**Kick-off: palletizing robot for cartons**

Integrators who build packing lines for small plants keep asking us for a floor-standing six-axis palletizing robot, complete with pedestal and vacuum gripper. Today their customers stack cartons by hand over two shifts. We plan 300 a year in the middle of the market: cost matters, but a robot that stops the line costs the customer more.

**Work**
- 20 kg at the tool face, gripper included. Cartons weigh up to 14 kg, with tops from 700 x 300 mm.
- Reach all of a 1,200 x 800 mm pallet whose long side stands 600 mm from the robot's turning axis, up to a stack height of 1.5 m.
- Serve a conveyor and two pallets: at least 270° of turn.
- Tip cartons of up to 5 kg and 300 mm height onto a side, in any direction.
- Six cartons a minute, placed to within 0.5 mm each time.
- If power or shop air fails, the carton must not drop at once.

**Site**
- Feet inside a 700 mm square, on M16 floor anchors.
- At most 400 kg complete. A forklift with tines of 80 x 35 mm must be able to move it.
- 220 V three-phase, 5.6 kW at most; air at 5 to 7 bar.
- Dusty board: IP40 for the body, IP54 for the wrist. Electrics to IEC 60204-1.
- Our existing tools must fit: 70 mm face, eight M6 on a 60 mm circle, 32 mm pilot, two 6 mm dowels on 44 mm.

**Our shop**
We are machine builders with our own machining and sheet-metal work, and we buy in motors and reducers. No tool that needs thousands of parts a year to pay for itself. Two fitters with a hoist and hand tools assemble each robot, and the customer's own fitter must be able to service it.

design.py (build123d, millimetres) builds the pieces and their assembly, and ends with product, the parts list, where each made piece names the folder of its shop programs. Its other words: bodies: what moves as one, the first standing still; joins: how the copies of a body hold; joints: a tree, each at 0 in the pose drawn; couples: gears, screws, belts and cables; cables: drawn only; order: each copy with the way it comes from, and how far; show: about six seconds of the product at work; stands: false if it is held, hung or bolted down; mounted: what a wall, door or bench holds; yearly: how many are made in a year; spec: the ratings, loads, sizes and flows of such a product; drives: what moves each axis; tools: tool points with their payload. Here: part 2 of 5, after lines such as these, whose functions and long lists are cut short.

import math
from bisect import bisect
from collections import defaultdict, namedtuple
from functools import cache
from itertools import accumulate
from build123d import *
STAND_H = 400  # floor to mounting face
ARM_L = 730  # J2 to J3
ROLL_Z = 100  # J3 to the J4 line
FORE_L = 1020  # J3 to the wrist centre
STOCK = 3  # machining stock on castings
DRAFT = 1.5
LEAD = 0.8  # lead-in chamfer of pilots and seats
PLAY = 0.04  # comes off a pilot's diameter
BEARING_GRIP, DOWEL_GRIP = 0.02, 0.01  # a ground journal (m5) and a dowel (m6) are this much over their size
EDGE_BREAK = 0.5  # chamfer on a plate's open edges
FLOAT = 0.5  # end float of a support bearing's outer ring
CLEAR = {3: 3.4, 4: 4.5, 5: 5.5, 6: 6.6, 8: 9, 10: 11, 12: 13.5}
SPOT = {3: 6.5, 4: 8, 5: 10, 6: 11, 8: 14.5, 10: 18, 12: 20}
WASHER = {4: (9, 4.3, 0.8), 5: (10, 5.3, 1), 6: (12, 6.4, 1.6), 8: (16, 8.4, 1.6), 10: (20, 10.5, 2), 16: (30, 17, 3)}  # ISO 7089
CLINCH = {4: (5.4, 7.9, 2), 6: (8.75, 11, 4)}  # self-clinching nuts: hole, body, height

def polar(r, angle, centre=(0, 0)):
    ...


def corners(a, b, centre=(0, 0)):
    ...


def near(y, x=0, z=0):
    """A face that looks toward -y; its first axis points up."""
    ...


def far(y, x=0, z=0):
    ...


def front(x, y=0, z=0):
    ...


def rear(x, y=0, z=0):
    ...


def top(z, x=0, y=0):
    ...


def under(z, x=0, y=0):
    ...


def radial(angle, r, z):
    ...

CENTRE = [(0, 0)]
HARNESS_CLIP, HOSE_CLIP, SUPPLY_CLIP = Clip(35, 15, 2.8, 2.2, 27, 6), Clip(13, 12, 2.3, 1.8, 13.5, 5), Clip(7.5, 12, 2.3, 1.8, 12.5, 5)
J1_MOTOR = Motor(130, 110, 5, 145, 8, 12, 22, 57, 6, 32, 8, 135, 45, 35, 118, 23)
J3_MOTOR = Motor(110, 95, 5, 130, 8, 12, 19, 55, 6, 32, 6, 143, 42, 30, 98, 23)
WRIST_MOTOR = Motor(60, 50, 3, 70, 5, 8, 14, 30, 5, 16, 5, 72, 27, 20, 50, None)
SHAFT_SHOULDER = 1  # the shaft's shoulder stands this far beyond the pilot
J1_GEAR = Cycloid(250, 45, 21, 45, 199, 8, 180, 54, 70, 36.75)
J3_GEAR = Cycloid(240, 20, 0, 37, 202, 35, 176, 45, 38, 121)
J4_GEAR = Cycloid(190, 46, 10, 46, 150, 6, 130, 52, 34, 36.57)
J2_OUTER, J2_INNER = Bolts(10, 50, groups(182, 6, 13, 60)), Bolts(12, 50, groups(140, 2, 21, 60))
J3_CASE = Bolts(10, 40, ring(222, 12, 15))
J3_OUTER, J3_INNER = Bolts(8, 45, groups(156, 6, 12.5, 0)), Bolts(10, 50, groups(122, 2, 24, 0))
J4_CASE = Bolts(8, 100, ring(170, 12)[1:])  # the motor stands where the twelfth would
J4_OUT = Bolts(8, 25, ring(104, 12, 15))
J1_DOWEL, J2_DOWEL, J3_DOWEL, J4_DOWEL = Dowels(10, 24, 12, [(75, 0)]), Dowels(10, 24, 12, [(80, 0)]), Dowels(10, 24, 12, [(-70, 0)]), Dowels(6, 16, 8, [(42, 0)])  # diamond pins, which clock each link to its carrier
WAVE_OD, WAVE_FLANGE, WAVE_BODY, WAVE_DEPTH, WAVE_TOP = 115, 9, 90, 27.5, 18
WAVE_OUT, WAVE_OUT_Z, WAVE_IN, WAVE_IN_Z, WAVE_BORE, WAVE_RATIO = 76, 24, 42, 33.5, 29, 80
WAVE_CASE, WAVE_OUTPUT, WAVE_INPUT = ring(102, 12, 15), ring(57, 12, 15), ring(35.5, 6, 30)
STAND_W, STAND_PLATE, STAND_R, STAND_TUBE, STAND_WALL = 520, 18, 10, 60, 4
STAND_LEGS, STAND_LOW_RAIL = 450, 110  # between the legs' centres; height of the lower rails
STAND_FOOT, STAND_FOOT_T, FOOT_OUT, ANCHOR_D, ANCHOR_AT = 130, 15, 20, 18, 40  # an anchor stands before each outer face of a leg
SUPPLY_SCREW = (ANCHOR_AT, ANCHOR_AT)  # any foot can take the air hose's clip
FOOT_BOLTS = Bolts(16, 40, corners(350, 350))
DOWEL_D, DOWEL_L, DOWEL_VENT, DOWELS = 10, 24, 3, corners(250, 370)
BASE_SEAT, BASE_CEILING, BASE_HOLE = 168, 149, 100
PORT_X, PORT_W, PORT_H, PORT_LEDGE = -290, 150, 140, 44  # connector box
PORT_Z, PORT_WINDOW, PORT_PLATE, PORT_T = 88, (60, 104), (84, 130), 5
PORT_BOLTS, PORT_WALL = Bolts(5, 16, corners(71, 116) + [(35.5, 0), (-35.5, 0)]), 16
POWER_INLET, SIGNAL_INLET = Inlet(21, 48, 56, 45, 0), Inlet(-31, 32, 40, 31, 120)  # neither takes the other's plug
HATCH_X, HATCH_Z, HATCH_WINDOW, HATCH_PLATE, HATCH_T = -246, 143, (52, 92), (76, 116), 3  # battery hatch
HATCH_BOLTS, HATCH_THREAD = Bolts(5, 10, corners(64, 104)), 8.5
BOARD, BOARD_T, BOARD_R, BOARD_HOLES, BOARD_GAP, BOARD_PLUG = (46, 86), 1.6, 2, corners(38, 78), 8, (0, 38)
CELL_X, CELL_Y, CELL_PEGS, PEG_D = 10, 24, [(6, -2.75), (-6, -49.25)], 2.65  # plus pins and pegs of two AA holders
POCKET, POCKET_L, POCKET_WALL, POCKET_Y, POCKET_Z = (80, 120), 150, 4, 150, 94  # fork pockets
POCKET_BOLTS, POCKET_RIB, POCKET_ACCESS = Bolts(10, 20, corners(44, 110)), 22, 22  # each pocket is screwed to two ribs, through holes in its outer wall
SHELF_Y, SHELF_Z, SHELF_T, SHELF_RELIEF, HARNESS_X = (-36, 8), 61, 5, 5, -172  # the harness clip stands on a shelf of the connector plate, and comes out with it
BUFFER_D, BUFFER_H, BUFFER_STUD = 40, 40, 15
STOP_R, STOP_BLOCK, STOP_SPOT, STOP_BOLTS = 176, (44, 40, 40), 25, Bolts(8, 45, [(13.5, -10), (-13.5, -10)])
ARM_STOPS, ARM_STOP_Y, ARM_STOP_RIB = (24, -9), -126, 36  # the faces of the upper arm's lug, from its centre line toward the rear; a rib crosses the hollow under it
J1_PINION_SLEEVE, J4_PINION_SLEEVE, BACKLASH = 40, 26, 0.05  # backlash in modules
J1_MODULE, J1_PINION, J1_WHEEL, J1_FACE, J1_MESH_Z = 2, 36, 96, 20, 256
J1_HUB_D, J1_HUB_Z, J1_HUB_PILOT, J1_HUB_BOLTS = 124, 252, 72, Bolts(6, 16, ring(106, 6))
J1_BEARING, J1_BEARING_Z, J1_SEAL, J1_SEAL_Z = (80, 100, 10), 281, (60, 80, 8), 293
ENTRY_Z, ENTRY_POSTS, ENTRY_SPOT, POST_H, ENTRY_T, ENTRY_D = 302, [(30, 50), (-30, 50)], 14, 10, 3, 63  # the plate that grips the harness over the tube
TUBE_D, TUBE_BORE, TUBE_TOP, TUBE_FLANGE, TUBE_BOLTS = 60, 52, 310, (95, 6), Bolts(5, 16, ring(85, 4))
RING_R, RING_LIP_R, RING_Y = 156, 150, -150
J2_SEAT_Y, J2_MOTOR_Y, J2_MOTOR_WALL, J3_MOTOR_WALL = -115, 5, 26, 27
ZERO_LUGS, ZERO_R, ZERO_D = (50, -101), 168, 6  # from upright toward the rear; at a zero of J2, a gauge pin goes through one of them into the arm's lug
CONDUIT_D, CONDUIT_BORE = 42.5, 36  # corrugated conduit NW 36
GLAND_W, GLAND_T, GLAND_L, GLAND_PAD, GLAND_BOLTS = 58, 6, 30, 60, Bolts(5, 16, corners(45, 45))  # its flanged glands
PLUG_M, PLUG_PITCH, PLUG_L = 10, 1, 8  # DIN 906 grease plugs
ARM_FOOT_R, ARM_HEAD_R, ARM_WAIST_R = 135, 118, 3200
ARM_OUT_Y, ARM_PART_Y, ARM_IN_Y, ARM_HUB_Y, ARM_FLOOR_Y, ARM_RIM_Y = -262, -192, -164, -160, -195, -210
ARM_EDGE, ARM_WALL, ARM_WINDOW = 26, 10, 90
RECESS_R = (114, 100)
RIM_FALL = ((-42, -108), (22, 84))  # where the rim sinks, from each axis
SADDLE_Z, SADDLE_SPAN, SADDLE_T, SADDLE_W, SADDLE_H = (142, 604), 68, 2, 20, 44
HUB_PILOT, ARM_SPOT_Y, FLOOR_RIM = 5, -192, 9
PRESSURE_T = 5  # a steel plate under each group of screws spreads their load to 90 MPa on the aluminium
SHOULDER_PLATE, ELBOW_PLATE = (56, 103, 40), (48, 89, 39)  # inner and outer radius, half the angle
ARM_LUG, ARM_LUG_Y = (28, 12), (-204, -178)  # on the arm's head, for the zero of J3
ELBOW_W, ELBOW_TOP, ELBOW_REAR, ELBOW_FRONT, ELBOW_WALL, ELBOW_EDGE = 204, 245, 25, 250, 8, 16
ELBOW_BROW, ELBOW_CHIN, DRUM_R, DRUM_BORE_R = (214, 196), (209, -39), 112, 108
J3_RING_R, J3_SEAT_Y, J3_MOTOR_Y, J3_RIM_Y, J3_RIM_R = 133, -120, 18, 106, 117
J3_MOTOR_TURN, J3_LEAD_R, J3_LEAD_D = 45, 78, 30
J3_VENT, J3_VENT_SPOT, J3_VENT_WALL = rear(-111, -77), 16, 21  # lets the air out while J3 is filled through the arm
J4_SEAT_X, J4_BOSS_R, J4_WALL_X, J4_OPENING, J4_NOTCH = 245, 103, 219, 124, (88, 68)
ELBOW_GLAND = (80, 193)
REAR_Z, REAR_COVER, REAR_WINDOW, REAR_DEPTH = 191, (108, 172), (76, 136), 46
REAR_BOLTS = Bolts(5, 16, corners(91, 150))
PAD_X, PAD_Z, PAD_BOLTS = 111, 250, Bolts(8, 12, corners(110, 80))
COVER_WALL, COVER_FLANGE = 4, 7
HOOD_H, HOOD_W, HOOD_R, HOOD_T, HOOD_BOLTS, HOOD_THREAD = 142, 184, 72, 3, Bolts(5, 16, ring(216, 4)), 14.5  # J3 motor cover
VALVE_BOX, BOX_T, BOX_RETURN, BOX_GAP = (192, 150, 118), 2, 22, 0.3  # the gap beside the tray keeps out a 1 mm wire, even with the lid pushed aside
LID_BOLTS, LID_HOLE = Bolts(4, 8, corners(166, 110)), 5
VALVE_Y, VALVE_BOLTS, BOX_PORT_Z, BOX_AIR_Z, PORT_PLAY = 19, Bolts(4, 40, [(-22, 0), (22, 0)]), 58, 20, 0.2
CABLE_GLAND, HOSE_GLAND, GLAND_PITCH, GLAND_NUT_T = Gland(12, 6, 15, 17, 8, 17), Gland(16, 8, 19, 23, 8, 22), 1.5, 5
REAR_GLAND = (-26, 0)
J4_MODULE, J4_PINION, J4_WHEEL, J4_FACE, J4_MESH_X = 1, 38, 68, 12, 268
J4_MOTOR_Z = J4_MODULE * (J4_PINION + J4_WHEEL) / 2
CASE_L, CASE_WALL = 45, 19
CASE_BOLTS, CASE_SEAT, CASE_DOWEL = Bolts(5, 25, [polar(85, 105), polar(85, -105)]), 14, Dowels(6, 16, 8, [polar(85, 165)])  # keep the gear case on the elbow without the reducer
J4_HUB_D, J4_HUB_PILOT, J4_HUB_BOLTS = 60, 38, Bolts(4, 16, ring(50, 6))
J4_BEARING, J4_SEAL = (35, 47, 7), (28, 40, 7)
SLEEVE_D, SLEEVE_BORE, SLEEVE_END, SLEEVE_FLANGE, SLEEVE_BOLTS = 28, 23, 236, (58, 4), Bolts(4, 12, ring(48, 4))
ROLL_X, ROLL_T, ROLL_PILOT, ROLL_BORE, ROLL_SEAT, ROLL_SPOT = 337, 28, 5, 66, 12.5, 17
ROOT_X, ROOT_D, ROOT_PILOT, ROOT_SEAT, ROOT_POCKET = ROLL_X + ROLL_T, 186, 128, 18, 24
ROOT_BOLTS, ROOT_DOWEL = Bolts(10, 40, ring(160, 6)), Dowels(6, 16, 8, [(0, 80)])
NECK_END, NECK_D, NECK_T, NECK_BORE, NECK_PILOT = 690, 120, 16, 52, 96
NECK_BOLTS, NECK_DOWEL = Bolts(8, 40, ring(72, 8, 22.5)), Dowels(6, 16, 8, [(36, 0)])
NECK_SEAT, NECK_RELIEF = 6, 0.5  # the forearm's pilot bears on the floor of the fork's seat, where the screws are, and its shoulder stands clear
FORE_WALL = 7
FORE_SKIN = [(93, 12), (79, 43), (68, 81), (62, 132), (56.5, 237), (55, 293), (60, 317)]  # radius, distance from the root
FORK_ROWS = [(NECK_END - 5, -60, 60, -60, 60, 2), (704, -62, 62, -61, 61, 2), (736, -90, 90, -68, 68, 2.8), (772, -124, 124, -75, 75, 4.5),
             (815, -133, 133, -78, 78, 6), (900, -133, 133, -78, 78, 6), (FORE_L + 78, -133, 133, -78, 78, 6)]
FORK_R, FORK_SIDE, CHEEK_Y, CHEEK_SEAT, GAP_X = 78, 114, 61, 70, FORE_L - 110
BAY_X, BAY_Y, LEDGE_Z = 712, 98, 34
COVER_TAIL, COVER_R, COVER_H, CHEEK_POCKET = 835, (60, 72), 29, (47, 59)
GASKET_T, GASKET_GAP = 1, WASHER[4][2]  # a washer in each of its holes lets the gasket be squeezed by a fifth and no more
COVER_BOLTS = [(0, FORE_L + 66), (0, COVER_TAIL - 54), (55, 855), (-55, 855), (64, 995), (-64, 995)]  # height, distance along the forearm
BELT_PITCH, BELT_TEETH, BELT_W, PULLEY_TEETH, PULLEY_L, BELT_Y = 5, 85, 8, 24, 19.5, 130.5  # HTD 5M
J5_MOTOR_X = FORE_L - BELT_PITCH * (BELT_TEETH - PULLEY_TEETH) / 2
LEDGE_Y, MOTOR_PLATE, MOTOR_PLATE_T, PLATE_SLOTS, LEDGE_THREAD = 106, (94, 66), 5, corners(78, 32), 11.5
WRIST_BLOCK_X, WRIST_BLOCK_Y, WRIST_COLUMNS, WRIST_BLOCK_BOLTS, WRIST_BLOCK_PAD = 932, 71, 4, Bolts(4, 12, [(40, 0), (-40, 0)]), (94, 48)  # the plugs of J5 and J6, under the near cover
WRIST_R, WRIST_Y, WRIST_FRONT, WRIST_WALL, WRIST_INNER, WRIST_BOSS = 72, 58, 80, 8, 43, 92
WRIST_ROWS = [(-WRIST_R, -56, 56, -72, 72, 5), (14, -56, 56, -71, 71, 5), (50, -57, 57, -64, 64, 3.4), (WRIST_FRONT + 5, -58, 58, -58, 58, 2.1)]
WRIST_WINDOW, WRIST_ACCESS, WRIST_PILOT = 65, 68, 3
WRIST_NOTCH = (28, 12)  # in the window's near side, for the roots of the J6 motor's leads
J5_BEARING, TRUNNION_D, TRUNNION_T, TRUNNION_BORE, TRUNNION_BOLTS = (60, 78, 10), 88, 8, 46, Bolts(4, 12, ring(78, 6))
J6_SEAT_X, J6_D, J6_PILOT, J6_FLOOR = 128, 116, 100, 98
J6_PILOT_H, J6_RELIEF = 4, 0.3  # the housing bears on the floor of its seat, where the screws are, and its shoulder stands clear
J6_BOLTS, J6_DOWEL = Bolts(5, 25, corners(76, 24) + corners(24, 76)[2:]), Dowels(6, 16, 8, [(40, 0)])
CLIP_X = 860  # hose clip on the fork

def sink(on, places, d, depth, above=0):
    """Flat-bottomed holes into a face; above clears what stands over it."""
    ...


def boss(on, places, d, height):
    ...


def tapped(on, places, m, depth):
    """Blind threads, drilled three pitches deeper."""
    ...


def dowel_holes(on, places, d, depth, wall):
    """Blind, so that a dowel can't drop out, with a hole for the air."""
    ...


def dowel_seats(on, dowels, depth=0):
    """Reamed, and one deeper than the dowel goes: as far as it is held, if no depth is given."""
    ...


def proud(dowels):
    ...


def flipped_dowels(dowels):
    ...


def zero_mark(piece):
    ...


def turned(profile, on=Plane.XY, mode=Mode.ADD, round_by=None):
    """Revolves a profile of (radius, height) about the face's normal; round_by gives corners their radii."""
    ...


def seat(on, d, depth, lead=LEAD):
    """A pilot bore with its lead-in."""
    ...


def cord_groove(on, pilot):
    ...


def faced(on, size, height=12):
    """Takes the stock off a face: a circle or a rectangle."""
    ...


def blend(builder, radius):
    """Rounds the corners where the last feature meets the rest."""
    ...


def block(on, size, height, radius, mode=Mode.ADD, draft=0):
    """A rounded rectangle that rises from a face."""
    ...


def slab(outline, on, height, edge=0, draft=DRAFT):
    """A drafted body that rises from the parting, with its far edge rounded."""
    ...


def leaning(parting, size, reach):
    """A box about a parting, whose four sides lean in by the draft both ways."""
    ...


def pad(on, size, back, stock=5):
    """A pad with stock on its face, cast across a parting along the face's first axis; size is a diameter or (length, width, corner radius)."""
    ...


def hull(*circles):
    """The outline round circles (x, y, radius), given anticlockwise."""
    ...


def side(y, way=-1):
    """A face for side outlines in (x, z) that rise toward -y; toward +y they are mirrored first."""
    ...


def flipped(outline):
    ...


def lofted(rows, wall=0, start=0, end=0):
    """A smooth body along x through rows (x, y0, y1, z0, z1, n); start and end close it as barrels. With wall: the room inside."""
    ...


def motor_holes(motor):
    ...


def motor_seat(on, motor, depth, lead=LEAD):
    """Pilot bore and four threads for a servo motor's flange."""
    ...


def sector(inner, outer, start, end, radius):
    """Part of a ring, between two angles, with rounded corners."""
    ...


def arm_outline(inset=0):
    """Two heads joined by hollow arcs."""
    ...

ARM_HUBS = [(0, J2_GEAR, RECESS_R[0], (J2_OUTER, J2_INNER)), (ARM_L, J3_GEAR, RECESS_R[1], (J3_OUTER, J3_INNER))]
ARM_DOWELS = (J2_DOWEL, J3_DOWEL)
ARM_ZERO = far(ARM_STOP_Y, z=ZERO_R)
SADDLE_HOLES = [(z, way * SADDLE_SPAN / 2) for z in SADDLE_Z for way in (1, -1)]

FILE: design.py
@cache
def arm_shape():
    with BuildPart() as arm:
        add(slab(arm_outline(), side(ARM_PART_Y), ARM_PART_Y - ARM_OUT_Y, ARM_EDGE, 2))
        add(slab(arm_outline(), side(ARM_PART_Y, 1), ARM_IN_Y - ARM_PART_Y, 12, 2))
        with BuildSketch(Plane.YZ):  # the rims sink toward the ends, where the conduit crosses them
            for (z, *_), (start, end) in zip(ARM_HUBS, RIM_FALL):
                way = math.copysign(1, end)
                with BuildLine():
                    fall = Spline((ARM_OUT_Y - 1, z + start - 8 * way), (ARM_RIM_Y, z + end), tangents=((0, way), (0, way)))
                    Polyline(fall @ 1, (ARM_RIM_Y, z + 150 * way), (ARM_OUT_Y - 10, z + 150 * way), (ARM_OUT_Y - 10, z + start - 8 * way), fall @ 0)
                make_face()
        extrude(amount=150, both=True, mode=Mode.SUBTRACT)
        for z, gear, r, _ in ARM_HUBS:
            turned([(0, ARM_OUT_Y - 1), (r, ARM_OUT_Y - 1), (r - 4, ARM_FLOOR_Y), (0, ARM_FLOOR_Y)], far(0, z=z), Mode.SUBTRACT, {2: 5})
            turned([(0, ARM_IN_Y - 1), (gear.out / 2 + 15, ARM_IN_Y - 1), (gear.out / 2 + 12, ARM_HUB_Y + STOCK), (0, ARM_HUB_Y + STOCK)], far(0, z=z))
            blend(arm, 3)
        add(slab(sector(STOP_R - BUFFER_D / 2 - 1, STOP_R + BUFFER_D / 2 + 1, -ARM_STOPS[0], -ARM_STOPS[1], 8), far(ARM_IN_Y - 1), ARM_STOP_Y - ARM_IN_Y + 1, 3))
        blend(arm, 10)
        with BuildSketch() as lug:
            with Locations((0, ARM_L + ARM_HEAD_R)):
                RectangleRounded(ARM_LUG[0], 2 * ARM_LUG[1], 5)
        add([slab(lug.sketch, side(ARM_PART_Y), ARM_PART_Y - ARM_LUG_Y[0], 2), slab(lug.sketch, side(ARM_PART_Y, 1), ARM_LUG_Y[1] - ARM_PART_Y, 2)])
    return arm.part


@cache
def arm_room():
    """The hollow between the recesses, with a window into each."""
    floor, roof = ARM_IN_Y - ARM_WALL, ARM_OUT_Y + ARM_WALL
    with BuildPart() as room:
        extrude(side(floor) * arm_outline(ARM_WALL + 2), floor - roof)
        fillet(room.faces().sort_by(Axis.Y)[0].edges(), ARM_EDGE - ARM_WALL)
        fillet(room.faces().sort_by(Axis.Y)[-1].edges(), 5)
        for z, _, r, _ in ARM_HUBS:
            sink(near(roof, z=z), CENTRE, 2 * (r + ARM_WALL), floor - roof)
        with Locations((0, ARM_PART_Y, ARM_L / 2)):
            Box(300, 200, ARM_L - 120, mode=Mode.INTERSECT)
        with BuildSketch(Plane.YZ):  # the rib under the stop lug
            with Locations((floor + 1, STOP_R)):
                Trapezoid(ARM_STOP_RIB + 20, floor + 1 - ARM_FLOOR_Y, 65, rotation=90, align=(Align.CENTER, Align.MIN))
        extrude(amount=150, both=True, mode=Mode.SUBTRACT)
        block(top(RECESS_R[0] - 30, y=(roof + ARM_FLOOR_Y - 6) / 2), (ARM_WINDOW, ARM_FLOOR_Y - roof - 6), ARM_L - sum(RECESS_R) + 60, 5)
    return room.part


def make_upper_arm():
    with BuildPart() as arm:
        add(arm_shape())
        add(arm_room(), mode=Mode.SUBTRACT)
        for (z, gear, r, circles), dowel in zip(ARM_HUBS, ARM_DOWELS):
            faced(far(ARM_HUB_Y, z=z), gear.out + 40)
            seat(far(ARM_HUB_Y, z=z), gear.out, HUB_PILOT)
            dowel_seats(far(ARM_HUB_Y - HUB_PILOT, z=z), dowel)
            faced(near(ARM_SPOT_Y, z=z), 2 * (r - FLOOR_RIM), 6)
            for bolts in circles:
                sink(near(ARM_SPOT_Y, z=z), bolts.places, CLEAR[bolts.m], 30)
            sink(near(ARM_SPOT_Y, z=z), CENTRE, PLUG_M, 30)
        sink(ARM_ZERO, CENTRE, ZERO_D, 12)
        sink(near(ARM_OUT_Y + 1), SADDLE_HOLES, SPOT[6] + 2, 0, above=2)
        sink(near(ARM_OUT_Y), SADDLE_HOLES, CLEAR[6], ARM_WALL + 3)
        zero_mark("Upper arm")
    return arm.part


def group_angle(circles):
    """Where the middle of the first group of screws lies."""
    (x0, y0), (x1, y1) = circles[1].places[:2]
    return round(math.degrees(math.atan2(y0 + y1, x0 + x1)))


def pressure_plate(size, circles):
    """Lies under the first group of screws; the origin is on the joint's axis."""
    (inner, outer, half), middle = size, group_angle(circles)
    with BuildPart() as piece:
        extrude(sector(inner, outer, middle - half, middle + half, 6), PRESSURE_T, dir=(0, 0, 1))
        for bolts in circles:
            sink(top(PRESSURE_T), bolts.places[:len(bolts.places) // 3], CLEAR[bolts.m], PRESSURE_T)
    return piece.part


def make_shoulder_pressure_plate():
    return pressure_plate(SHOULDER_PLATE, (J2_OUTER, J2_INNER))


def make_elbow_pressure_plate():
    return pressure_plate(ELBOW_PLATE, (J3_OUTER, J3_INNER))


# Elbow housing: origin on J3, x along the forearm

ELBOW_GLAND_Y = -ELBOW_W / 2 - STOCK
ELBOW_GLAND_SEAT = near(ELBOW_GLAND_Y, *ELBOW_GLAND)
J3_MOTOR_FACE = far(J3_MOTOR_Y).rotated((0, J3_MOTOR_TURN, 0))
# a driver reaches the J4 motor's upper screws through the rear window, and its lower ones through two plugged holes
J4_ACCESS, J4_ACCESS_HOLES, J4_ACCESS_WALL = rear(ELBOW_REAR + 3, z=ROLL_Z + J4_MOTOR_Z), motor_holes(WRIST_MOTOR)[1:3], 15


@cache
def elbow_shape():
    half = ELBOW_W / 2
    with BuildSketch() as outline:
        Polygon((ELBOW_REAR + 2, -60), (ELBOW_REAR + 10, -103), ELBOW_CHIN, (ELBOW_FRONT - 3, 2), (ELBOW_FRONT - 3, ELBOW_BROW[1]), (ELBOW_BROW[0], ELBOW_TOP), (ELBOW_REAR + 2, ELBOW_TOP), align=None)
        fillet(outline.vertices(), ELBOW_EDGE + 5)
    with BuildPart() as elbow:
        add(slab(outline.sketch, side(0), half, ELBOW_EDGE))
        add(slab(flipped(outline.sketch), side(0, 1), half, ELBOW_EDGE))
        # the J3 drum: reducer ring on the arm's side, motor rim on the other
        turned([(0, RING_Y - STOCK), (J3_RING_R - 1, RING_Y - STOCK), (J3_RING_R, -94), (DRUM_R + 1, -76), (DRUM_R + 6, -1), (DRUM_R + 6, 1), (J3_RIM_R - 1, J3_RIM_Y + STOCK), (0, J3_RIM_Y + STOCK)], far(0), round_by={2: 8, 3: 12})
        blend(elbow, 6)
        add(pad(front(ELBOW_FRONT, z=ROLL_Z), 2 * J4_BOSS_R, 30))
        add(pad(rear(ELBOW_REAR, z=REAR_Z), (REAR_COVER[0] + 3, REAR_COVER[1], 14), 24))
        for x in {x for x, _ in PAD_BOLTS.places}:
            add(pad(top(PAD_Z, PAD_X + x), (28, 110, 6), PAD_Z - ELBOW_TOP + 12, 4))
            blend(elbow, 3)
        block(ELBOW_GLAND_SEAT.offset(-9), (GLAND_PAD + 1,) * 2, 9 + STOCK, 8, draft=DRAFT)
        blend(elbow, 3)
        turned([(0, -160), (J3_GEAR.spigot / 2 - 2, -160), (J3_GEAR.spigot / 2 - 5, -72), (J3_MOTOR.pilot / 2 + 3, -52), (J3_MOTOR.pilot / 2 + 1, -8),
                (J3_MOTOR.pilot / 2 - STOCK, -6), (J3_MOTOR.pilot / 2 - 4, 0), (J3_MOTOR.pilot / 2 - STOCK, J3_MOTOR_Y + STOCK), (DRUM_BORE_R - 3, J3_MOTOR_Y + STOCK), (DRUM_BORE_R, 120), (0, 120)], far(0), Mode.SUBTRACT, {2: 8, 3: 8, 8: 5})
        for u, v in HOOD_BOLTS.places:
            turned([(0, J3_MOTOR_Y), (9, J3_MOTOR_Y), (7, J3_RIM_Y + STOCK), (0, J3_RIM_Y + STOCK)], far(0, v, u))
            blend(elbow, 2.5)
    return elbow.part


@cache
def elbow_room():
    half, wall = ELBOW_W / 2 - ELBOW_WALL, ELBOW_WALL + 2
    with BuildPart() as room:
        with BuildSketch(Plane.XZ) as outline:
            Polygon((ELBOW_REAR + 18, -88), (ELBOW_CHIN[0] - 6, ELBOW_CHIN[1] + wall), (J4_WALL_X, -8), (J4_WALL_X, ELBOW_BROW[1]), (ELBOW_BROW[0] - 8, ELBOW_TOP - wall), (ELBOW_REAR + 18, ELBOW_TOP - wall), align=None)
            fillet(outline.vertices(), 10)
        extrude(amount=half, both=True)
        fillet([*room.faces().sort_by(Axis.Y)[0].edges(), *room.faces().sort_by(Axis.Y)[-1].edges()], 8)
        boss(far(-60), CENTRE, 2 * (DRUM_R - 6), 60)
        turned([(0, -110), (J3_GEAR.spigot / 2 + 16, -110), (J3_GEAR.spigot / 2 + 6, -64), (J3_MOTOR.pilot / 2 + 10, -44), (J3_MOTOR.pilot / 2 + 10, -4), (DRUM_BORE_R + 9, -4), (DRUM_BORE_R + 10, 110), (0, 110)],
               far(0), Mode.SUBTRACT, {2: 10, 3: 8, 4: 6, 5: 8})
        for x in {x for x, _ in PAD_BOLTS.places}:
            block(under(ELBOW_TOP, PAD_X + x), (24, 108), 20, 6, Mode.SUBTRACT)
        block(rear(ELBOW_REAR + 30, z=REAR_Z), REAR_WINDOW, 30 + STOCK, 10)
        boss(front(J4_WALL_X - 10, z=ROLL_Z), CENTRE, J4_OPENING, 50)
        block(front(J4_WALL_X - 10, z=ROLL_Z + J4_NOTCH[0] / 2), J4_NOTCH, 50, 6)
    return room.part


def make_elbow_housing():
    with BuildPart() as elbow:
        add(elbow_shape())
        add(elbow_room(), mode=Mode.SUBTRACT)
        # J3 reducer, its vent and the conduit gland
        faced(near(RING_Y), 2 * J3_RING_R + 2)
        sink(near(RING_Y), CENTRE, J3_GEAR.od + 4, J3_SEAT_Y - RING_Y)
        seat(near(J3_SEAT_Y), J3_GEAR.spigot, J3_GEAR.spigot_l + 2)
        tapped(near(J3_SEAT_Y), J3_CASE.places, J3_CASE.m, 23)
        sink(J3_VENT, CENTRE, J3_VENT_SPOT, 0, above=20)
        sink(J3_VENT, CENTRE, PLUG_M, J3_VENT_WALL)
        zero_mark("Elbow housing")
        faced(ELBOW_GLAND_SEAT, (GLAND_PAD + 4,) * 2, STOCK + 1)
        sink(ELBOW_GLAND_SEAT, CENTRE, CONDUIT_BORE, ELBOW_WALL + STOCK + 1)
        sink(ELBOW_GLAND_SEAT, GLAND_BOLTS.places, CLEAR[GLAND_BOLTS.m], ELBOW_WALL + STOCK + 1)
        # J3 motor and its cover
        faced(far(J3_RIM_Y), 2 * J3_RIM_R + 2)
        faced(far(J3_MOTOR_Y), 160, 5)
        motor_seat(J3_MOTOR_FACE, J3_MOTOR, J3_MOTOR_WALL)
        cord_groove(J3_MOTOR_FACE, J3_MOTOR.cord)
        sink(J3_MOTOR_FACE, [(J3_LEAD_R, 0)], J3_LEAD_D, 24, above=8)
        tapped(far(J3_RIM_Y), HOOD_BOLTS.places, HOOD_BOLTS.m, HOOD_THREAD)
        # J4 gear case, rear cover and accessory pad
        faced(front(ELBOW_FRONT, z=ROLL_Z), 2 * J4_BOSS_R + 2)
        seat(front(ELBOW_FRONT, z=ROLL_Z), J4_GEAR.od, ELBOW_FRONT - J4_SEAT_X)
        sink(front(J4_SEAT_X, z=ROLL_Z), J4_CASE.places, J4_CASE.m, J4_SEAT_X - J4_WALL_X + 1)
        tapped(front(J4_SEAT_X, z=ROLL_Z), CASE_BOLTS.places, CASE_BOLTS.m, 13)
        dowel_seats(front(J4_SEAT_X, z=ROLL_Z), CASE_DOWEL, proud(CASE_DOWEL))
        sink(J4_ACCESS, J4_ACCESS_HOLES, PLUG_M, J4_ACCESS_WALL + 1, above=2)
        faced(rear(ELBOW_REAR, z=REAR_Z), (REAR_COVER[0] + 4, REAR_COVER[1] + 1), 6)
        tapped(rear(ELBOW_REAR, z=REAR_Z), REAR_BOLTS.places, REAR_BOLTS.m, 11)
        faced(top(PAD_Z, PAD_X), (160, 130))
        tapped(top(PAD_Z, PAD_X), PAD_BOLTS.places, PAD_BOLTS.m, 12)
    return elbow.part


# Forearm: origin on the root face, z toward the wrist

FOREARM_L = NECK_END - ROOT_X
FOREARM_SHOULDER, FOREARM_END = FOREARM_L - NECK_RELIEF, FOREARM_L + NECK_SEAT


@cache
def forearm_shape():
    with BuildPart() as forearm:
        with BuildSketch(Plane.XZ):
            with BuildLine():
                skin = Spline(*FORE_SKIN)
                Polyline(skin @ 1, (NECK_D / 2, FOREARM_L + 10), (0, FOREARM_L + 10), (0, -10), (ROOT_D / 2, -10), skin @ 0)
            make_face()
        revolve(axis=Axis.Z)
        add(leaning(near(0, z=FOREARM_L / 2), (FOREARM_L + 2 * ROLL_PILOT + 9, 2 * ROOT_D), ROOT_D), mode=Mode.INTERSECT)
    return forearm.part


@cache
def forearm_room():
    flange = FOREARM_L - NECK_T - 2
    with BuildPart() as room:
        with BuildSketch(Plane.XZ):
            with BuildLine():
                wall = Spline((57, 30), (58, 66), *[(r - FORE_WALL, z) for r, z in FORE_SKIN[3:5]], (FORE_SKIN[5][0] - FORE_WALL, flange - 4))
                Polyline(wall @ 1, (44, flange), (NECK_BORE / 2 - 2, flange), (NECK_BORE / 2 - 2, FOREARM_L + 10), (0, FOREARM_L + 10), (0, -10), (56, -10), wall @ 0)
            make_face()
        revolve(axis=Axis.Z)
    return room.part


def make_forearm():
    with BuildPart() as forearm:
        add(forearm_shape())
        add(forearm_room(), mode=Mode.SUBTRACT)
        for on, pilot, d, h in ((under(0), ROOT_PILOT, ROOT_D, ROLL_PILOT), (top(FOREARM_SHOULDER), NECK_PILOT, NECK_D, NECK_SEAT + NECK_RELIEF)):
            r = (pilot - PLAY) / 2
            turned([(0, h), (r - LEAD, h), (r, h - LEAD), (r, 0), (d / 2 + 1, 0), (d / 2 + 1, h + 5), (0, h + 5)], on, Mode.SUBTRACT)
        sink(top(FOREARM_END), CENTRE, NECK_BORE, NECK_T + NECK_SEAT + 3)
        sink(under(FOREARM_L - NECK_T), CENTRE, 87, 0, above=3)
        sink(top(FOREARM_END), NECK_BOLTS.places, CLEAR[NECK_BOLTS.m], NECK_T + NECK_SEAT + 1)
        dowel_seats(top(FOREARM_END), NECK_DOWEL)
        dowel_seats(under(0), flipped_dowels(ROOT_DOWEL), proud(ROOT_DOWEL))
        sink(top(ROOT_SEAT), ROOT_BOLTS.places, ROOT_POCKET, 0, above=80)
        sink(top(ROOT_SEAT), ROOT_BOLTS.places, CLEAR[ROOT_BOLTS.m], ROOT_SEAT)
    return forearm.part


# Wrist fork: x along the J4 line from J3

def cover_outline(radii, inset=0):
    return hull((COVER_TAIL, 0, radii[0] - inset), (FORE_L, 0, radii[1] - inset))


def cheek(way, y, x=FORE_L):
    return (far if way > 0 else near)(way * y, x)


def cover_holes(way):
    return [(u, way * (x - FORE_L)) for u, x in COVER_BOLTS]


def between_flanks(half):
    """Leaves draft on both flanks and on the neck's face."""
    return leaning(top(0, FORE_L), (2 * (FORE_L - NECK_END + 4), 2 * half), 100)


@cache
def fork_shape():
    return lofted(FORK_ROWS, end=FORK_R) & between_flanks(FORK_SIDE + STOCK + 1.5)


@cache
def fork_room():
    """Motor bay, neck bore and the pocket in each cheek."""
    with BuildPart() as room:
        add(lofted(FORK_ROWS[:-1], FORE_WALL))
        with Locations((BAY_X, 0, 0)):
            Box(GAP_X - FORE_WALL - BAY_X, 2 * BAY_Y, 200, align=(Align.MIN, Align.CENTER, Align.CENTER), mode=Mode.INTERSECT)
        boss(front(NECK_END - 10), CENTRE, NECK_BORE, 40)
        for way in (1, -1):
            outline = cover_outline(CHEEK_POCKET)
            extrude(side(way * (CHEEK_SEAT + STOCK), way) * (outline if way < 0 else flipped(outline)), 70, dir=(0, way, 0))
        for way in (1, -1):  # ledges for the motor plate
            with Locations((J5_MOTOR_X, (LEDGE_Y + STOCK + 90) / 2, way * (LEDGE_Z + 15))):
                Box(52, LEDGE_Y + STOCK - 90, 30, mode=Mode.SUBTRACT)
    return room.part


@cache
def fork_gap():
    with BuildPart() as gap:
        block(top(-100, GAP_X + 110), (220, 2 * CHEEK_Y), 200, 8)
    return gap.part


WRIST_BLOCK = cheek(-1, WRIST_BLOCK_Y, WRIST_BLOCK_X)


def make_wrist_fork():
    with BuildPart() as fork:
        add(fork_shape())
        add([fork_room(), fork_gap()], mode=Mode.SUBTRACT)
        faced(rear(NECK_END), 140)
        seat(rear(NECK_END), NECK_PILOT, NECK_SEAT)
        sink(rear(NECK_END), NECK_BOLTS.places, NECK_BOLTS.m, BAY_X - NECK_END + 1)
        dowel_seats(rear(NECK_END + NECK_SEAT), NECK_DOWEL, proud(NECK_DOWEL))
        for way in (1, -1):
            faced(cheek(way, FORK_SIDE, 900), (200, 420), 30)
            faced(cheek(way, CHEEK_SEAT), WAVE_OD + 2, 5)
            seat(cheek(way, CHEEK_SEAT), WAVE_BODY, CHEEK_SEAT - CHEEK_Y + 1, 0.5)
            sink(cheek(way, CHEEK_SEAT), WAVE_CASE, 4, CHEEK_SEAT - CHEEK_Y + 1)
            tapped(cheek(way, FORK_SIDE), cover_holes(way), 4, 10)
        block(far(LEDGE_Y, J5_MOTOR_X), (MOTOR_PLATE[0] + 2, MOTOR_PLATE[1] + 10), 10, 8, Mode.SUBTRACT)
        tapped(far(LEDGE_Y, J5_MOTOR_X), PLATE_SLOTS, 5, LEDGE_THREAD)
        block(WRIST_BLOCK, WRIST_BLOCK_PAD, 5, 8, Mode.SUBTRACT)
        sink(WRIST_BLOCK, WRIST_BLOCK_BOLTS.places, WRIST_BLOCK_BOLTS.m, WRIST_BLOCK_Y - CHEEK_Y + 1)
        sink(top(FORK_R, CLIP_X), CENTRE, 5, 9, above=1)
        zero_mark("Wrist fork")
    return fork.part


# Wrist body: origin at the wrist centre, x toward the tool

@cache
def wrist_shape():
    with BuildPart() as wrist:
        add(lofted(WRIST_ROWS, start=WRIST_R))
        boss(far(-WRIST_Y - 5), CENTRE, WRIST_BOSS, 2 * WRIST_Y + 10)
        add(leaning(top(0), (2 * WRIST_FRONT + 8, 2 * WRIST_Y + 8), WRIST_R + 10), mode=Mode.INTERSECT)
    return wrist.part


@cache
def wrist_room():
    with BuildPart() as room:
        with BuildSketch(Plane.XZ) as outline:
            add(hull((0, 0, WRIST_R - WRIST_WALL - 5), (44, -32, 16), (44, 32, 16)))
        extrude(amount=WRIST_INNER - 2, both=True)
        fillet([*room.faces().sort_by(Axis.Y)[0].edges(), *room.faces().sort_by(Axis.Y)[-1].edges()], 12)
        block(front(50), (WRIST_WINDOW, WRIST_WINDOW), 40, 7)
        block(front(20, -WRIST_WINDOW / 2), (WRIST_NOTCH[0], 2 * WRIST_NOTCH[1]), 70, 5)
        boss(near(-30), CENTRE, WRIST_ACCESS - 2 * STOCK, 40)
    return room.part

def make_wrist_body():
    with BuildPart() as wrist:
        add(wrist_shape())
        add(wrist_room(), mode=Mode.SUBTRACT)
        faced(far(WRIST_Y), WRIST_BOSS + 4)
        seat(far(WRIST_Y), WAVE_OUT, WRIST_PILOT, 0.5)
        sink(far(WRIST_Y), WAVE_OUTPUT, CLEAR[4], 20)
        faced(near(-WRIST_Y), WRIST_BOSS + 4)
        seat(near(-WRIST_Y), WRIST_ACCESS, WRIST_Y - 36)
        faced(near(WRIST_INNER), WRIST_ACCESS - 1, 4)
        tapped(near(-WRIST_Y), TRUNNION_BOLTS.places, TRUNNION_BOLTS.m, 10)
        faced(front(WRIST_FRONT), 150)
        seat(front(WRIST_FRONT), J6_PILOT, J6_PILOT_H)
        sink(front(J6_MOTOR_X), J6_BOLTS.places, J6_BOLTS.m, 22)
        dowel_seats(front(J6_MOTOR_X), J6_DOWEL, proud(J6_DOWEL))
        zero_mark("Wrist body")
    return wrist.part


# Covers: z = 0 is the joint face

WRIST_COVER_HOLES = [(x - FORE_L, u) for u, x in COVER_BOLTS]


def wrist_cover_outline(radii, inset=0):
    return hull((COVER_TAIL - FORE_L, 0, radii[0] - inset), (0, 0, radii[1] - inset))


def shell(outline, inside, height, holes, ways, notch):
    """A cast cover with its stock, and its hollow; each screw lies in a notch that opens the given way."""
    with BuildPart() as cover:
        add(slab(outline, top(-STOCK), height + STOCK, 10, 4))
        for hole, way in zip(holes, ways):
            add(slab(hull((*hole, notch / 2), (*polar(16, way, hole), notch / 2 + 6)), top(COVER_FLANGE + 1), height, draft=-DRAFT), mode=Mode.SUBTRACT)
    with BuildPart() as room:
        add(slab(inside, top(-STOCK - 1), height + STOCK + 1 - COVER_WALL, 6, 4))
        for hole, way in zip(holes, ways):
            add(slab(hull((*hole, notch / 2 + COVER_WALL), (*polar(16, way, hole), notch / 2 + 6 + COVER_WALL)), top(-5), height + 5, draft=-DRAFT), mode=Mode.SUBTRACT)
    return cover.part, room.part


@cache
def wrist_cover_casting():
    return shell(wrist_cover_outline(COVER_R), wrist_cover_outline(COVER_R, COVER_WALL + 1), COVER_H - GASKET_T, WRIST_COVER_HOLES, (0, 180, 94, -94, 94, -94), 10)


def make_wrist_cover():
    with BuildPart() as cover:
        add(wrist_cover_casting()[0])
        add(wrist_cover_casting()[1], mode=Mode.SUBTRACT)
        faced(under(0, -80), (400, 200))
        sink(top(COVER_FLANGE), WRIST_COVER_HOLES, SPOT[4], 0, above=2)
        sink(top(COVER_FLANGE), WRIST_COVER_HOLES, CLEAR[4], COVER_FLANGE)
    return cover.part


def make_wrist_gasket():
    with BuildPart() as gasket:
        extrude(wrist_cover_outline(COVER_R), GASKET_T, dir=(0, 0, 1))
        extrude(wrist_cover_outline(CHEEK_POCKET), GASKET_T, dir=(0, 0, 1), mode=Mode.SUBTRACT)
        sink(top(GASKET_T), WRIST_COVER_HOLES, WASHER[4][0], GASKET_T)
    return gasket.part


@cache
def elbow_cover_casting():
    with BuildSketch() as outline:
        RectangleRounded(*REAR_COVER, 16)
    with BuildSketch() as inside:
        RectangleRounded(*(size - 2 * COVER_WALL - 2 for size in REAR_COVER), 12)
    return shell(outline.sketch, inside.sketch, REAR_DEPTH, REAR_BOLTS.places, (45, 135, 225, 315), 13)


def make_elbow_cover():
    with BuildPart() as cover:
        add(elbow_cover_casting()[0])
        add(elbow_cover_casting()[1], mode=Mode.SUBTRACT)
        faced(under(0), (200, 200))
        sink(top(COVER_FLANGE), REAR_BOLTS.places, SPOT[5], 0, above=2)
        sink(top(COVER_FLANGE), REAR_BOLTS.places, CLEAR[5], COVER_FLANGE)
        sink(top(REAR_DEPTH), [REAR_GLAND], CABLE_GLAND.m, COVER_WALL)
    return cover.part


def hood_body(inset):
    with BuildSketch() as outline:
        RectangleRounded(HOOD_W - 2 * inset, HOOD_W - 2 * inset, HOOD_R - inset)
    return slab(outline.sketch, top(0), HOOD_H - inset, 20 - inset, 3)


def make_motor_hood():
    with BuildPart() as hood:
        add(hood_body(0))
        boss(top(0), CENTRE, 2 * J3_RIM_R - 2, HOOD_T)
        fillet(hood.faces().filter_by(Plane.XY).sort_by(Axis.Z)[1].inner_wires().edges(), 2.5)
        add(hood_body(HOOD_T), mode=Mode.SUBTRACT)
        sink(top(HOOD_T), HOOD_BOLTS.places, CLEAR[HOOD_BOLTS.m], HOOD_T)
    return hood.part


# Sheet and plate

def plate(size, thickness, radius, holes):
    """A flat piece from z = 0 up; holes: (places, diameter)."""
    with BuildPart() as piece:
        block(top(0), size, thickness, radius)
        for places, d in holes:
            sink(top(thickness), places, d, thickness)
    return piece.part


INLETS = {"Power socket": POWER_INLET, "Signal socket": SIGNAL_INLET}
SOCKET_HOLES = [hole for inlet in INLETS.values() for hole in corners(inlet.bolts, inlet.bolts, (0, inlet.y))]


def make_pedestal_top():
    with BuildPart() as piece:
        add(plate((STAND_W, STAND_W), STAND_PLATE, STAND_R, [(FOOT_BOLTS.places, FOOT_BOLTS.m)]))
        chamfer([edge for face in piece.faces().filter_by(Plane.XY) for edge in face.outer_wire().edges()], EDGE_BREAK)
        dowel_holes(top(STAND_PLATE), DOWELS[::2], DOWEL_D, DOWEL_L / 2, STAND_PLATE)
    return piece.part


def make_pedestal_foot():
    return plate((STAND_FOOT, STAND_FOOT), STAND_FOOT_T, 10, [([(ANCHOR_AT, -FOOT_OUT), (-FOOT_OUT, ANCHOR_AT)], ANCHOR_D), ([SUPPLY_SCREW], SUPPLY_CLIP.m)])


def box_tube(size, wall, length):
    with BuildPart() as tube:
        block(top(0), size, length, 2 * wall)
        block(top(0), [side - 2 * wall for side in size], length, wall, Mode.SUBTRACT)
    return tube.part


LEG_L, RAIL_L = STAND_H - STAND_PLATE - STAND_FOOT_T, STAND_LEGS - STAND_TUBE


def make_pedestal_leg():
    return box_tube((STAND_TUBE, STAND_TUBE), STAND_WALL, LEG_L)


def make_pedestal_rail():
    return box_tube((STAND_TUBE, STAND_TUBE), STAND_WALL, RAIL_L)


POCKET_INNER, POCKET_OUTER = near(-POCKET[1] / 2, z=POCKET_L / 2), far(POCKET[1] / 2, z=POCKET_L / 2)
POCKET_HOLES = [spot[::-1] for spot in POCKET_BOLTS.places]


def make_fork_pocket():
    """Takes a forklift's tine; its -y wall bears on the base."""
    with BuildPart() as pocket:
        add(box_tube(POCKET, POCKET_WALL, POCKET_L))
        sink(POCKET_INNER, POCKET_HOLES, CLEAR[POCKET_BOLTS.m], POCKET_WALL)
        sink(POCKET_OUTER, POCKET_HOLES, POCKET_ACCESS, POCKET_WALL)
    return pocket.part


SHELF_L, SHELF_SCREW = HARNESS_X - PORT_X + 10, (HARNESS_X - PORT_X, -HARNESS_CLIP.screw)


def make_harness_shelf():
    """x = 0 is welded to the connector plate."""
    with BuildPart() as shelf:
        with BuildSketch() as outline:
            with Locations((0, SHELF_Y[0])):
                Rectangle(SHELF_L, SHELF_Y[1] - SHELF_Y[0], align=(Align.MIN, Align.MIN))
            fillet(outline.vertices().group_by(Axis.X)[-1], 6)
            with Locations((0, POWER_INLET.y - POWER_INLET.bolts / 2)):  # room for the tip of a socket screw
                Circle(SHELF_RELIEF, mode=Mode.SUBTRACT)
        extrude(amount=SHELF_T)
        sink(top(SHELF_T), [SHELF_SCREW], HARNESS_CLIP.m, SHELF_T)
    return shelf.part


def make_connector_plate():
    return plate(PORT_PLATE, PORT_T, 6, [(PORT_BOLTS.places, CLEAR[5]), *(([(0, inlet.y)], inlet.shell + 0.5) for inlet in INLETS.values()), (SOCKET_HOLES, 4)])


def make_battery_hatch():
    return plate(HATCH_PLATE, HATCH_T, 6, [(HATCH_BOLTS.places, CLEAR[5]), (BOARD_HOLES, CLEAR[3])])


def make_battery_board():
    return plate(BOARD, BOARD_T, BOARD_R, [(BOARD_HOLES, 3.2), ([(x + u, CELL_Y + v) for x in (CELL_X, -CELL_X) for u, v in CELL_PEGS], PEG_D)])


def make_entry_plate():
    with BuildPart() as piece:
        extrude(hull((0, 0, ENTRY_D / 2 + 8), *((*post, 8) for post in ENTRY_POSTS)), ENTRY_T, dir=(0, 0, 1))
        sink(top(ENTRY_T), CENTRE, ENTRY_D, ENTRY_T)
        sink(top(ENTRY_T), ENTRY_POSTS, CLEAR[5], ENTRY_T)
    return piece.part


SLOT_PLAY = 2  # the motor plate slides this far each way to tension the belt


def make_motor_plate():
    with BuildPart() as piece:
        add(plate(MOTOR_PLATE, MOTOR_PLATE_T, 5, [(CENTRE, WRIST_MOTOR.pilot + 0.4), (motor_holes(WRIST_MOTOR), WRIST_MOTOR.m)]))
        with BuildSketch():
            with Locations(*PLATE_SLOTS):
                SlotCenterToCenter(2 * SLOT_PLAY, CLEAR[5], rotation=90)
        extrude(amount=MOTOR_PLATE_T, mode=Mode.SUBTRACT)
    return piece.part


def strip(outer, inner, bends, thickness, width, on):
    """A bent strip from the corners of its two faces; bends: for each corner, whether the outer list is the outside of the bend."""
    with BuildSketch() as profile:
        Polygon(*outer, *inner[::-1], align=None)
        for a, b, outside in zip(outer[1:-1], inner[1:-1], bends):
            for corner, radius in ((a, 2 if outside else 1), (b, 1 if outside else 2)):
                fillet(profile.vertices().sort_by_distance((*corner, 0))[0], radius * thickness)
    extrude(on * profile.sketch, width / 2, both=True)


def mirrored(half):
    return [(-x, y) for x, y in half[::-1]] + half


SADDLE_GAP, SADDLE_L = 44, 86  # it presses the conduit half a millimetre against the arm's roof, and the air hose into the corner beside it
SADDLE_NUTS = [(way * SADDLE_SPAN / 2, 0) for way in (1, -1)]


def make_conduit_saddle():
    t, a, b = SADDLE_T, SADDLE_GAP / 2, SADDLE_L / 2
    with BuildPart() as saddle:
        strip(mirrored([(a + t, SADDLE_H), (a + t, t), (b, t)]), mirrored([(a, SADDLE_H - t), (a, 0), (b, 0)]), (False, True, True, False), t, SADDLE_W, Plane.XZ)
        sink(top(t), SADDLE_NUTS, CLINCH[6][0], t)
    return saddle.part


TRAY_W, TRAY_H = VALVE_BOX[1] - 2 * (BOX_T + BOX_GAP), VALVE_BOX[2] - BOX_T
BoxPort = namedtuple("BoxPort", "end y z gland")  # at the rear (-1) or the front (1)
CABLE_IN, AIR_IN = BoxPort(-1, VALVE_Y, BOX_PORT_Z, CABLE_GLAND), BoxPort(-1, VALVE_Y, BOX_AIR_Z, HOSE_GLAND)
SWITCH_OUT, VACUUM_OUT = BoxPort(1, VALVE_Y, BOX_PORT_Z, CABLE_GLAND), BoxPort(1, -VALVE_Y, BOX_PORT_Z, HOSE_GLAND)
BOX_PORTS = (CABLE_IN, AIR_IN, SWITCH_OUT, VACUUM_OUT)
VALVE_HOLES = [(x, way * VALVE_Y) for way in (1, -1) for x, _ in VALVE_BOLTS.places]


def port_face(port):
    return (front if port.end > 0 else rear)(port.end * VALVE_BOX[0] / 2, port.y, port.z)


def make_valve_tray():
    t, a = BOX_T, VALVE_BOX[0] / 2
    with BuildPart() as tray:
        strip(mirrored([(a, 0), (a, TRAY_H), (a - BOX_RETURN, TRAY_H)]), mirrored([(a - t, t), (a - t, TRAY_H - t), (a - BOX_RETURN, TRAY_H - t)]), (True,) * 4, t, TRAY_W, Plane.XZ)
        w, bevel = TRAY_W / 2 + 1, t - BOX_GAP
        with BuildSketch(Plane.YZ):  # bevels the upper edges, which would meet the lid's bends
            Polygon(*mirrored([(w - bevel - 2, TRAY_H + 1), (w, TRAY_H - bevel - 1), (w, -1)]), align=None)
        extrude(amount=a + 1, both=True, mode=Mode.INTERSECT)
        sink(top(t), PAD_BOLTS.places, CLEAR[8], t)
        sink(top(t), VALVE_HOLES, CLINCH[VALVE_BOLTS.m][0], t)
        sink(top(TRAY_H), LID_BOLTS.places, CLINCH[LID_BOLTS.m][0], t)
        for port in BOX_PORTS:
            sink(port_face(port), CENTRE, port.gland.m + PORT_PLAY, t)
    return tray.part


def make_valve_lid():
    t, a, h = BOX_T, VALVE_BOX[1] / 2, VALVE_BOX[2]
    with BuildPart() as lid:
        strip(mirrored([(a, h), (a, 0)]), mirrored([(a - t, h - t), (a - t, 0)]), (True, True), t, VALVE_BOX[0], Plane.YZ)
        sink(top(h), LID_BOLTS.places, LID_HOLE, t)
    return lid.part


# Gears: 20 degree involutes

def teeth(module, count):
    r = module * count / 2
    base, root, tip = r * math.cos(math.radians(20)), r - 1.25 * module, r + module
    involute = lambda at: math.tan(a := math.acos(min(base / at, 1))) - a
    half = lambda at: math.degrees((math.pi / 2 - BACKLASH) * module / (2 * r) + involute(r) - involute(at))
    radii = [root + (tip - root) * k / 4 for k in range(5)]
    edges = []
    for k in range(count):
        mid = 360 * k / count
        up, down = [polar(at, mid - half(at)) for at in radii], [polar(at, mid + half(at)) for at in radii[::-1]]
        edges += [Edge.make_spline([Vector(p) for p in up]), Edge.make_three_point_arc(up[-1], polar(tip, mid), down[0]), Edge.make_spline([Vector(p) for p in down]),
                  Edge.make_three_point_arc(down[-1], polar(root, mid + 180 / count), polar(root, mid + 360 / count - half(root)))]
    return Face(Wire(edges))


def keyway_to(motor):
    """From the axis to the floor of a hub's keyway, DIN 6885."""
    return motor.shaft / 2 + motor.key / 2 - 0.2


def keyway(motor, start, end):
    with Locations((0, 0, start)):
        Box(keyway_to(motor), motor.key, end - start, align=(Align.MIN, Align.CENTER, Align.MIN), mode=Mode.SUBTRACT)


def hub_length(motor):
    """A pinion's bore ends just beyond the shaft, so that the end screw draws it onto the shoulder."""
    return motor.shaft_l - motor.pilot_h - SHAFT_SHOULDER + 1


Pinion = namedtuple("Pinion", "motor module teeth sleeve start end washer")
J1_DRIVE = Pinion(J1_MOTOR, J1_MODULE, J1_PINION, J1_PINION_SLEEVE, 62, 84, (28, 3))
J4_DRIVE = Pinion(WRIST_MOTOR, J4_MODULE, J4_PINION, J4_PINION_SLEEVE, 18, 32, (18, 2))


def pinion(p):
    """z = 0 bears on the motor shaft's shoulder."""
    with BuildPart() as gear:
        extrude(top(p.start) * teeth(p.module, p.teeth), p.end - p.start, dir=(0, 0, 1))
        boss(top(0), CENTRE, p.sleeve, p.start)
        seat(under(0), p.motor.shaft, p.end, 0.5)
        keyway(p.motor, 0, p.end)
        sink(top(p.end), CENTRE, p.washer[0] + 4, p.end - hub_length(p.motor))
    return gear.part


def make_j1_pinion():
    return pinion(J1_DRIVE)


def make_j4_pinion():
    return pinion(J4_DRIVE)


# z = 0 bears on the reducer's input hub
J1_WHEEL_WEB, J1_WHEEL_BORE, J1_WHEEL_SHOULDER, J1_JOURNAL = 8, 64, 86, J1_BEARING[0] + BEARING_GRIP
J1_WHEEL_TEETH = (J1_MESH_Z - J1_HUB_Z, J1_MESH_Z - J1_HUB_Z + J1_FACE)
J1_WHEEL_SEAT = (J1_BEARING_Z - J1_HUB_Z, J1_BEARING_Z - J1_HUB_Z + J1_BEARING[2])


def make_j1_centre_gear():
    (low, high), (start, end), r = J1_WHEEL_TEETH, J1_WHEEL_SEAT, J1_JOURNAL / 2
    with BuildPart() as gear:
        extrude(top(low) * teeth(J1_MODULE, J1_WHEEL), J1_FACE, dir=(0, 0, 1))
        boss(top(0), CENTRE, J1_HUB_D + 6, low)
        turned([(0, 0), (J1_WHEEL_SHOULDER / 2, 0), (J1_WHEEL_SHOULDER / 2, start), (r, start), (r, end - LEAD), (r - LEAD, end), (0, end)])
        sink(top(end), CENTRE, J1_WHEEL_BORE, end)
        seat(under(0), J1_HUB_PILOT, 5)
        sink(top(high), J1_HUB_BOLTS.places, SPOT[6], high - J1_WHEEL_WEB)
        sink(top(high), J1_HUB_BOLTS.places, CLEAR[6], high)
    return gear.part


J4_WHEEL_WEB, J4_WHEEL_BORE, J4_WHEEL_SHOULDER, J4_WHEEL_SEAT, J4_JOURNAL = 7.5, 30, 38, (16, 23), J4_BEARING[0] + BEARING_GRIP


def make_j4_centre_gear():
    (start, end), r = J4_WHEEL_SEAT, J4_JOURNAL / 2
    with BuildPart() as gear:
        extrude(teeth(J4_MODULE, J4_WHEEL), J4_FACE, dir=(0, 0, 1))
        turned([(0, 0), (J4_WHEEL_SHOULDER / 2, 0), (J4_WHEEL_SHOULDER / 2, start), (r, start), (r, end - 0.5), (r - 0.5, end), (0, end)])
        sink(top(end), CENTRE, J4_WHEEL_BORE, end)
        seat(under(0), J4_HUB_PILOT, 4, 0.5)
        sink(top(J4_FACE), J4_HUB_BOLTS.places, SPOT[4], J4_FACE - J4_WHEEL_WEB)
        sink(top(J4_FACE), J4_HUB_BOLTS.places, CLEAR[4], J4_FACE)
    return gear.part


# Turned pieces; profiles are (radius, height)

TUBE_PILOT_H, TUBE_NOSE, SLEEVE_NOSE = 6, (2, 6), (1.4, 4)  # the noses lead into the seals, DIN 3760


def tube_profile(d, bore, length, flange, pilot, nose):
    """A cable tube: z = 0 is the flange's seat on the carrier, and the tube runs through the seal at its far end."""
    r, p, i = d / 2, (pilot - PLAY) / 2, bore / 2
    return [(i + 1, -flange[1]), (flange[0] / 2, -flange[1]), (flange[0] / 2, 0), (p, 0), (p, TUBE_PILOT_H - LEAD), (p - LEAD, TUBE_PILOT_H), (r, TUBE_PILOT_H),
            (r, length - nose[1]), (r - nose[0], length), (i + 0.5, length), (i, length - 0.5), (i, 1 - flange[1])]


J1_TUBE = tube_profile(TUBE_D, TUBE_BORE, TUBE_TOP - BASE_SEAT, TUBE_FLANGE, J1_GEAR.bore, TUBE_NOSE)
J4_OUT_X = J4_SEAT_X + CASE_L + J4_GEAR.out_z
J4_SLEEVE = tube_profile(SLEEVE_D, SLEEVE_BORE, J4_OUT_X - SLEEVE_END, SLEEVE_FLANGE, J4_GEAR.bore, SLEEVE_NOSE)


def make_cable_tube():
    with BuildPart() as tube:
        turned(J1_TUBE)
        sink(top(0), TUBE_BOLTS.places, CLEAR[TUBE_BOLTS.m], TUBE_FLANGE[1])
    return tube.part


def make_cable_sleeve():
    with BuildPart() as sleeve:
        turned(J4_SLEEVE)
        sink(top(0), SLEEVE_BOLTS.places, CLEAR[SLEEVE_BOLTS.m], SLEEVE_FLANGE[1])
    return sleeve.part


CASE_R, CASE_SEAL_Z, CASE_HOLE = (J4_GEAR.od - 3 * PLAY) / 2, 4, 32
CASE_PLUGS, CASE_PLUG_Z = (75, -75), 31


def make_gear_case():
    """J4 gear case: z = 0 carries the motor and bears on the elbow."""
    with BuildPart() as case:
        turned([(0, 0), (CASE_R - LEAD, 0), (CASE_R, LEAD), (CASE_R, CASE_L), (0, CASE_L)])
        seat(top(CASE_L), J4_GEAR.spigot, CASE_L - CASE_WALL)
        seat(top(CASE_WALL), J4_BEARING[1], J4_BEARING[2] + FLOAT, 0.5)
        seat(top(CASE_WALL - J4_BEARING[2] - FLOAT), J4_SEAL[1], CASE_WALL - J4_BEARING[2] - FLOAT - CASE_SEAL_Z, 0.5)
        sink(top(CASE_WALL), CENTRE, CASE_HOLE, CASE_WALL)
        motor_seat(under(0, J4_MOTOR_Z), WRIST_MOTOR, CASE_WALL, 0.4)
        cord_groove(under(0, J4_MOTOR_Z), WRIST_MOTOR.cord)
        dowel_seats(under(0), flipped_dowels(CASE_DOWEL))
        sink(top(CASE_L), CASE_BOLTS.places, SPOT[CASE_BOLTS.m], CASE_L - CASE_SEAT)
        sink(top(CASE_L), CASE_BOLTS.places, CLEAR[CASE_BOLTS.m], CASE_L)
        sink(top(CASE_L), J4_CASE.places, CLEAR[J4_CASE.m], CASE_L)
        for angle in CASE_PLUGS:
            sink(radial(angle, CASE_R, CASE_PLUG_Z), CENTRE, PLUG_M, 22, above=1)
        zero_mark("Gear case")
    return case.part


def make_roll_flange():
    with BuildPart() as flange:
        turned([(ROLL_BORE / 2, 0), (ROOT_D / 2 - 1, 0), (ROOT_D / 2, 1), (ROOT_D / 2, ROLL_T), (ROLL_BORE / 2, ROLL_T)])
        seat(under(0), J4_GEAR.out, ROLL_PILOT)
        seat(top(ROLL_T), ROOT_PILOT, ROLL_PILOT + 0.5)
        sink(top(ROLL_T), J4_OUT.places, ROLL_SPOT, ROLL_T - ROLL_SEAT)
        sink(top(ROLL_T), J4_OUT.places, CLEAR[J4_OUT.m], ROLL_T)
        sink(top(ROLL_T), ROOT_BOLTS.places, ROOT_BOLTS.m, ROLL_T)
        dowel_seats(under(ROLL_PILOT), J4_DOWEL)
        dowel_seats(top(ROLL_T), ROOT_DOWEL)
        zero_mark("Roll flange")
    return flange.part


INPUT_FLANGE, INPUT_T, INPUT_PILOT = 44, 5, (WAVE_BORE - PLAY) / 2
STUB_L, STUB_D, KEY_GRIP = INPUT_T + PULLEY_L, WRIST_MOTOR.shaft - 0.02, 0.03


def key_seat(motor, middle, r):
    """A shaft's keyway, P9."""
    with BuildSketch() as slot:
        SlotOverall(motor.key_l, motor.key - KEY_GRIP)
    return Plane((r, 0, middle), x_dir=(0, 0, 1), z_dir=(1, 0, 0)) * slot.sketch


def key_floor(motor):
    return motor.shaft / 2 - motor.key / 2 - 0.5


def make_pulley_shaft():
    """z = 0 bears on the J5 reducer's input."""
    with BuildPart() as shaft:
        turned([(0, -5), (INPUT_PILOT - 0.5, -5), (INPUT_PILOT, -4.5), (INPUT_PILOT, 0), (INPUT_FLANGE / 2, 0), (INPUT_FLANGE / 2, INPUT_T), (STUB_D / 2, INPUT_T),
                (STUB_D / 2, STUB_L - 0.5), (STUB_D / 2 - 0.5, STUB_L), (0, STUB_L)])
        sink(top(INPUT_T), WAVE_INPUT, CLEAR[3], INPUT_T)
        extrude(key_seat(WRIST_MOTOR, STUB_KEY_Z, key_floor(WRIST_MOTOR)), 5, dir=(1, 0, 0), mode=Mode.SUBTRACT)
    return shaft.part


STUB_KEY_Z = 15
HUB_BACK, HUB_NOSE, HUB_SLEEVE = 13.5, 11, 26


def make_input_hub():
    """Couples the J6 motor to its reducer; z = 0 bears on the input."""
    with BuildPart() as hub:
        turned([(0, -HUB_BACK), (HUB_SLEEVE / 2, -HUB_BACK), (HUB_SLEEVE / 2, -INPUT_T), (INPUT_FLANGE / 2, -INPUT_T), (INPUT_FLANGE / 2, 0), (INPUT_PILOT, 0),
                (INPUT_PILOT, HUB_NOSE - 0.5), (INPUT_PILOT - 0.5, HUB_NOSE), (0, HUB_NOSE)])
        seat(under(-HUB_BACK), WRIST_MOTOR.shaft, HUB_BACK + HUB_NOSE, 0.5)
        keyway(WRIST_MOTOR, -HUB_BACK, HUB_NOSE)
        sink(top(0), WAVE_INPUT, CLEAR[3], INPUT_T)
    return hub.part


TRUNNION_SEAT, TRUNNION_SPOT, J5_JOURNAL = CHEEK_SEAT - WRIST_Y, 3.5, J5_BEARING[0] + BEARING_GRIP
TRUNNION = [(TRUNNION_BORE / 2, -5), ((WRIST_ACCESS - PLAY) / 2 - 0.5, -5), ((WRIST_ACCESS - PLAY) / 2, -4.5), ((WRIST_ACCESS - PLAY) / 2, 0), (TRUNNION_D / 2, 0), (TRUNNION_D / 2, TRUNNION_T),
            (32.5, TRUNNION_T), (32.5, TRUNNION_SEAT), (J5_JOURNAL / 2, TRUNNION_SEAT), (J5_JOURNAL / 2, TRUNNION_SEAT + J5_BEARING[2] - 0.5),
            (J5_JOURNAL / 2 - 0.5, TRUNNION_SEAT + J5_BEARING[2]), (TRUNNION_BORE / 2 + 2, TRUNNION_SEAT + J5_BEARING[2]), (TRUNNION_BORE / 2, TRUNNION_SEAT + J5_BEARING[2] - 2)]
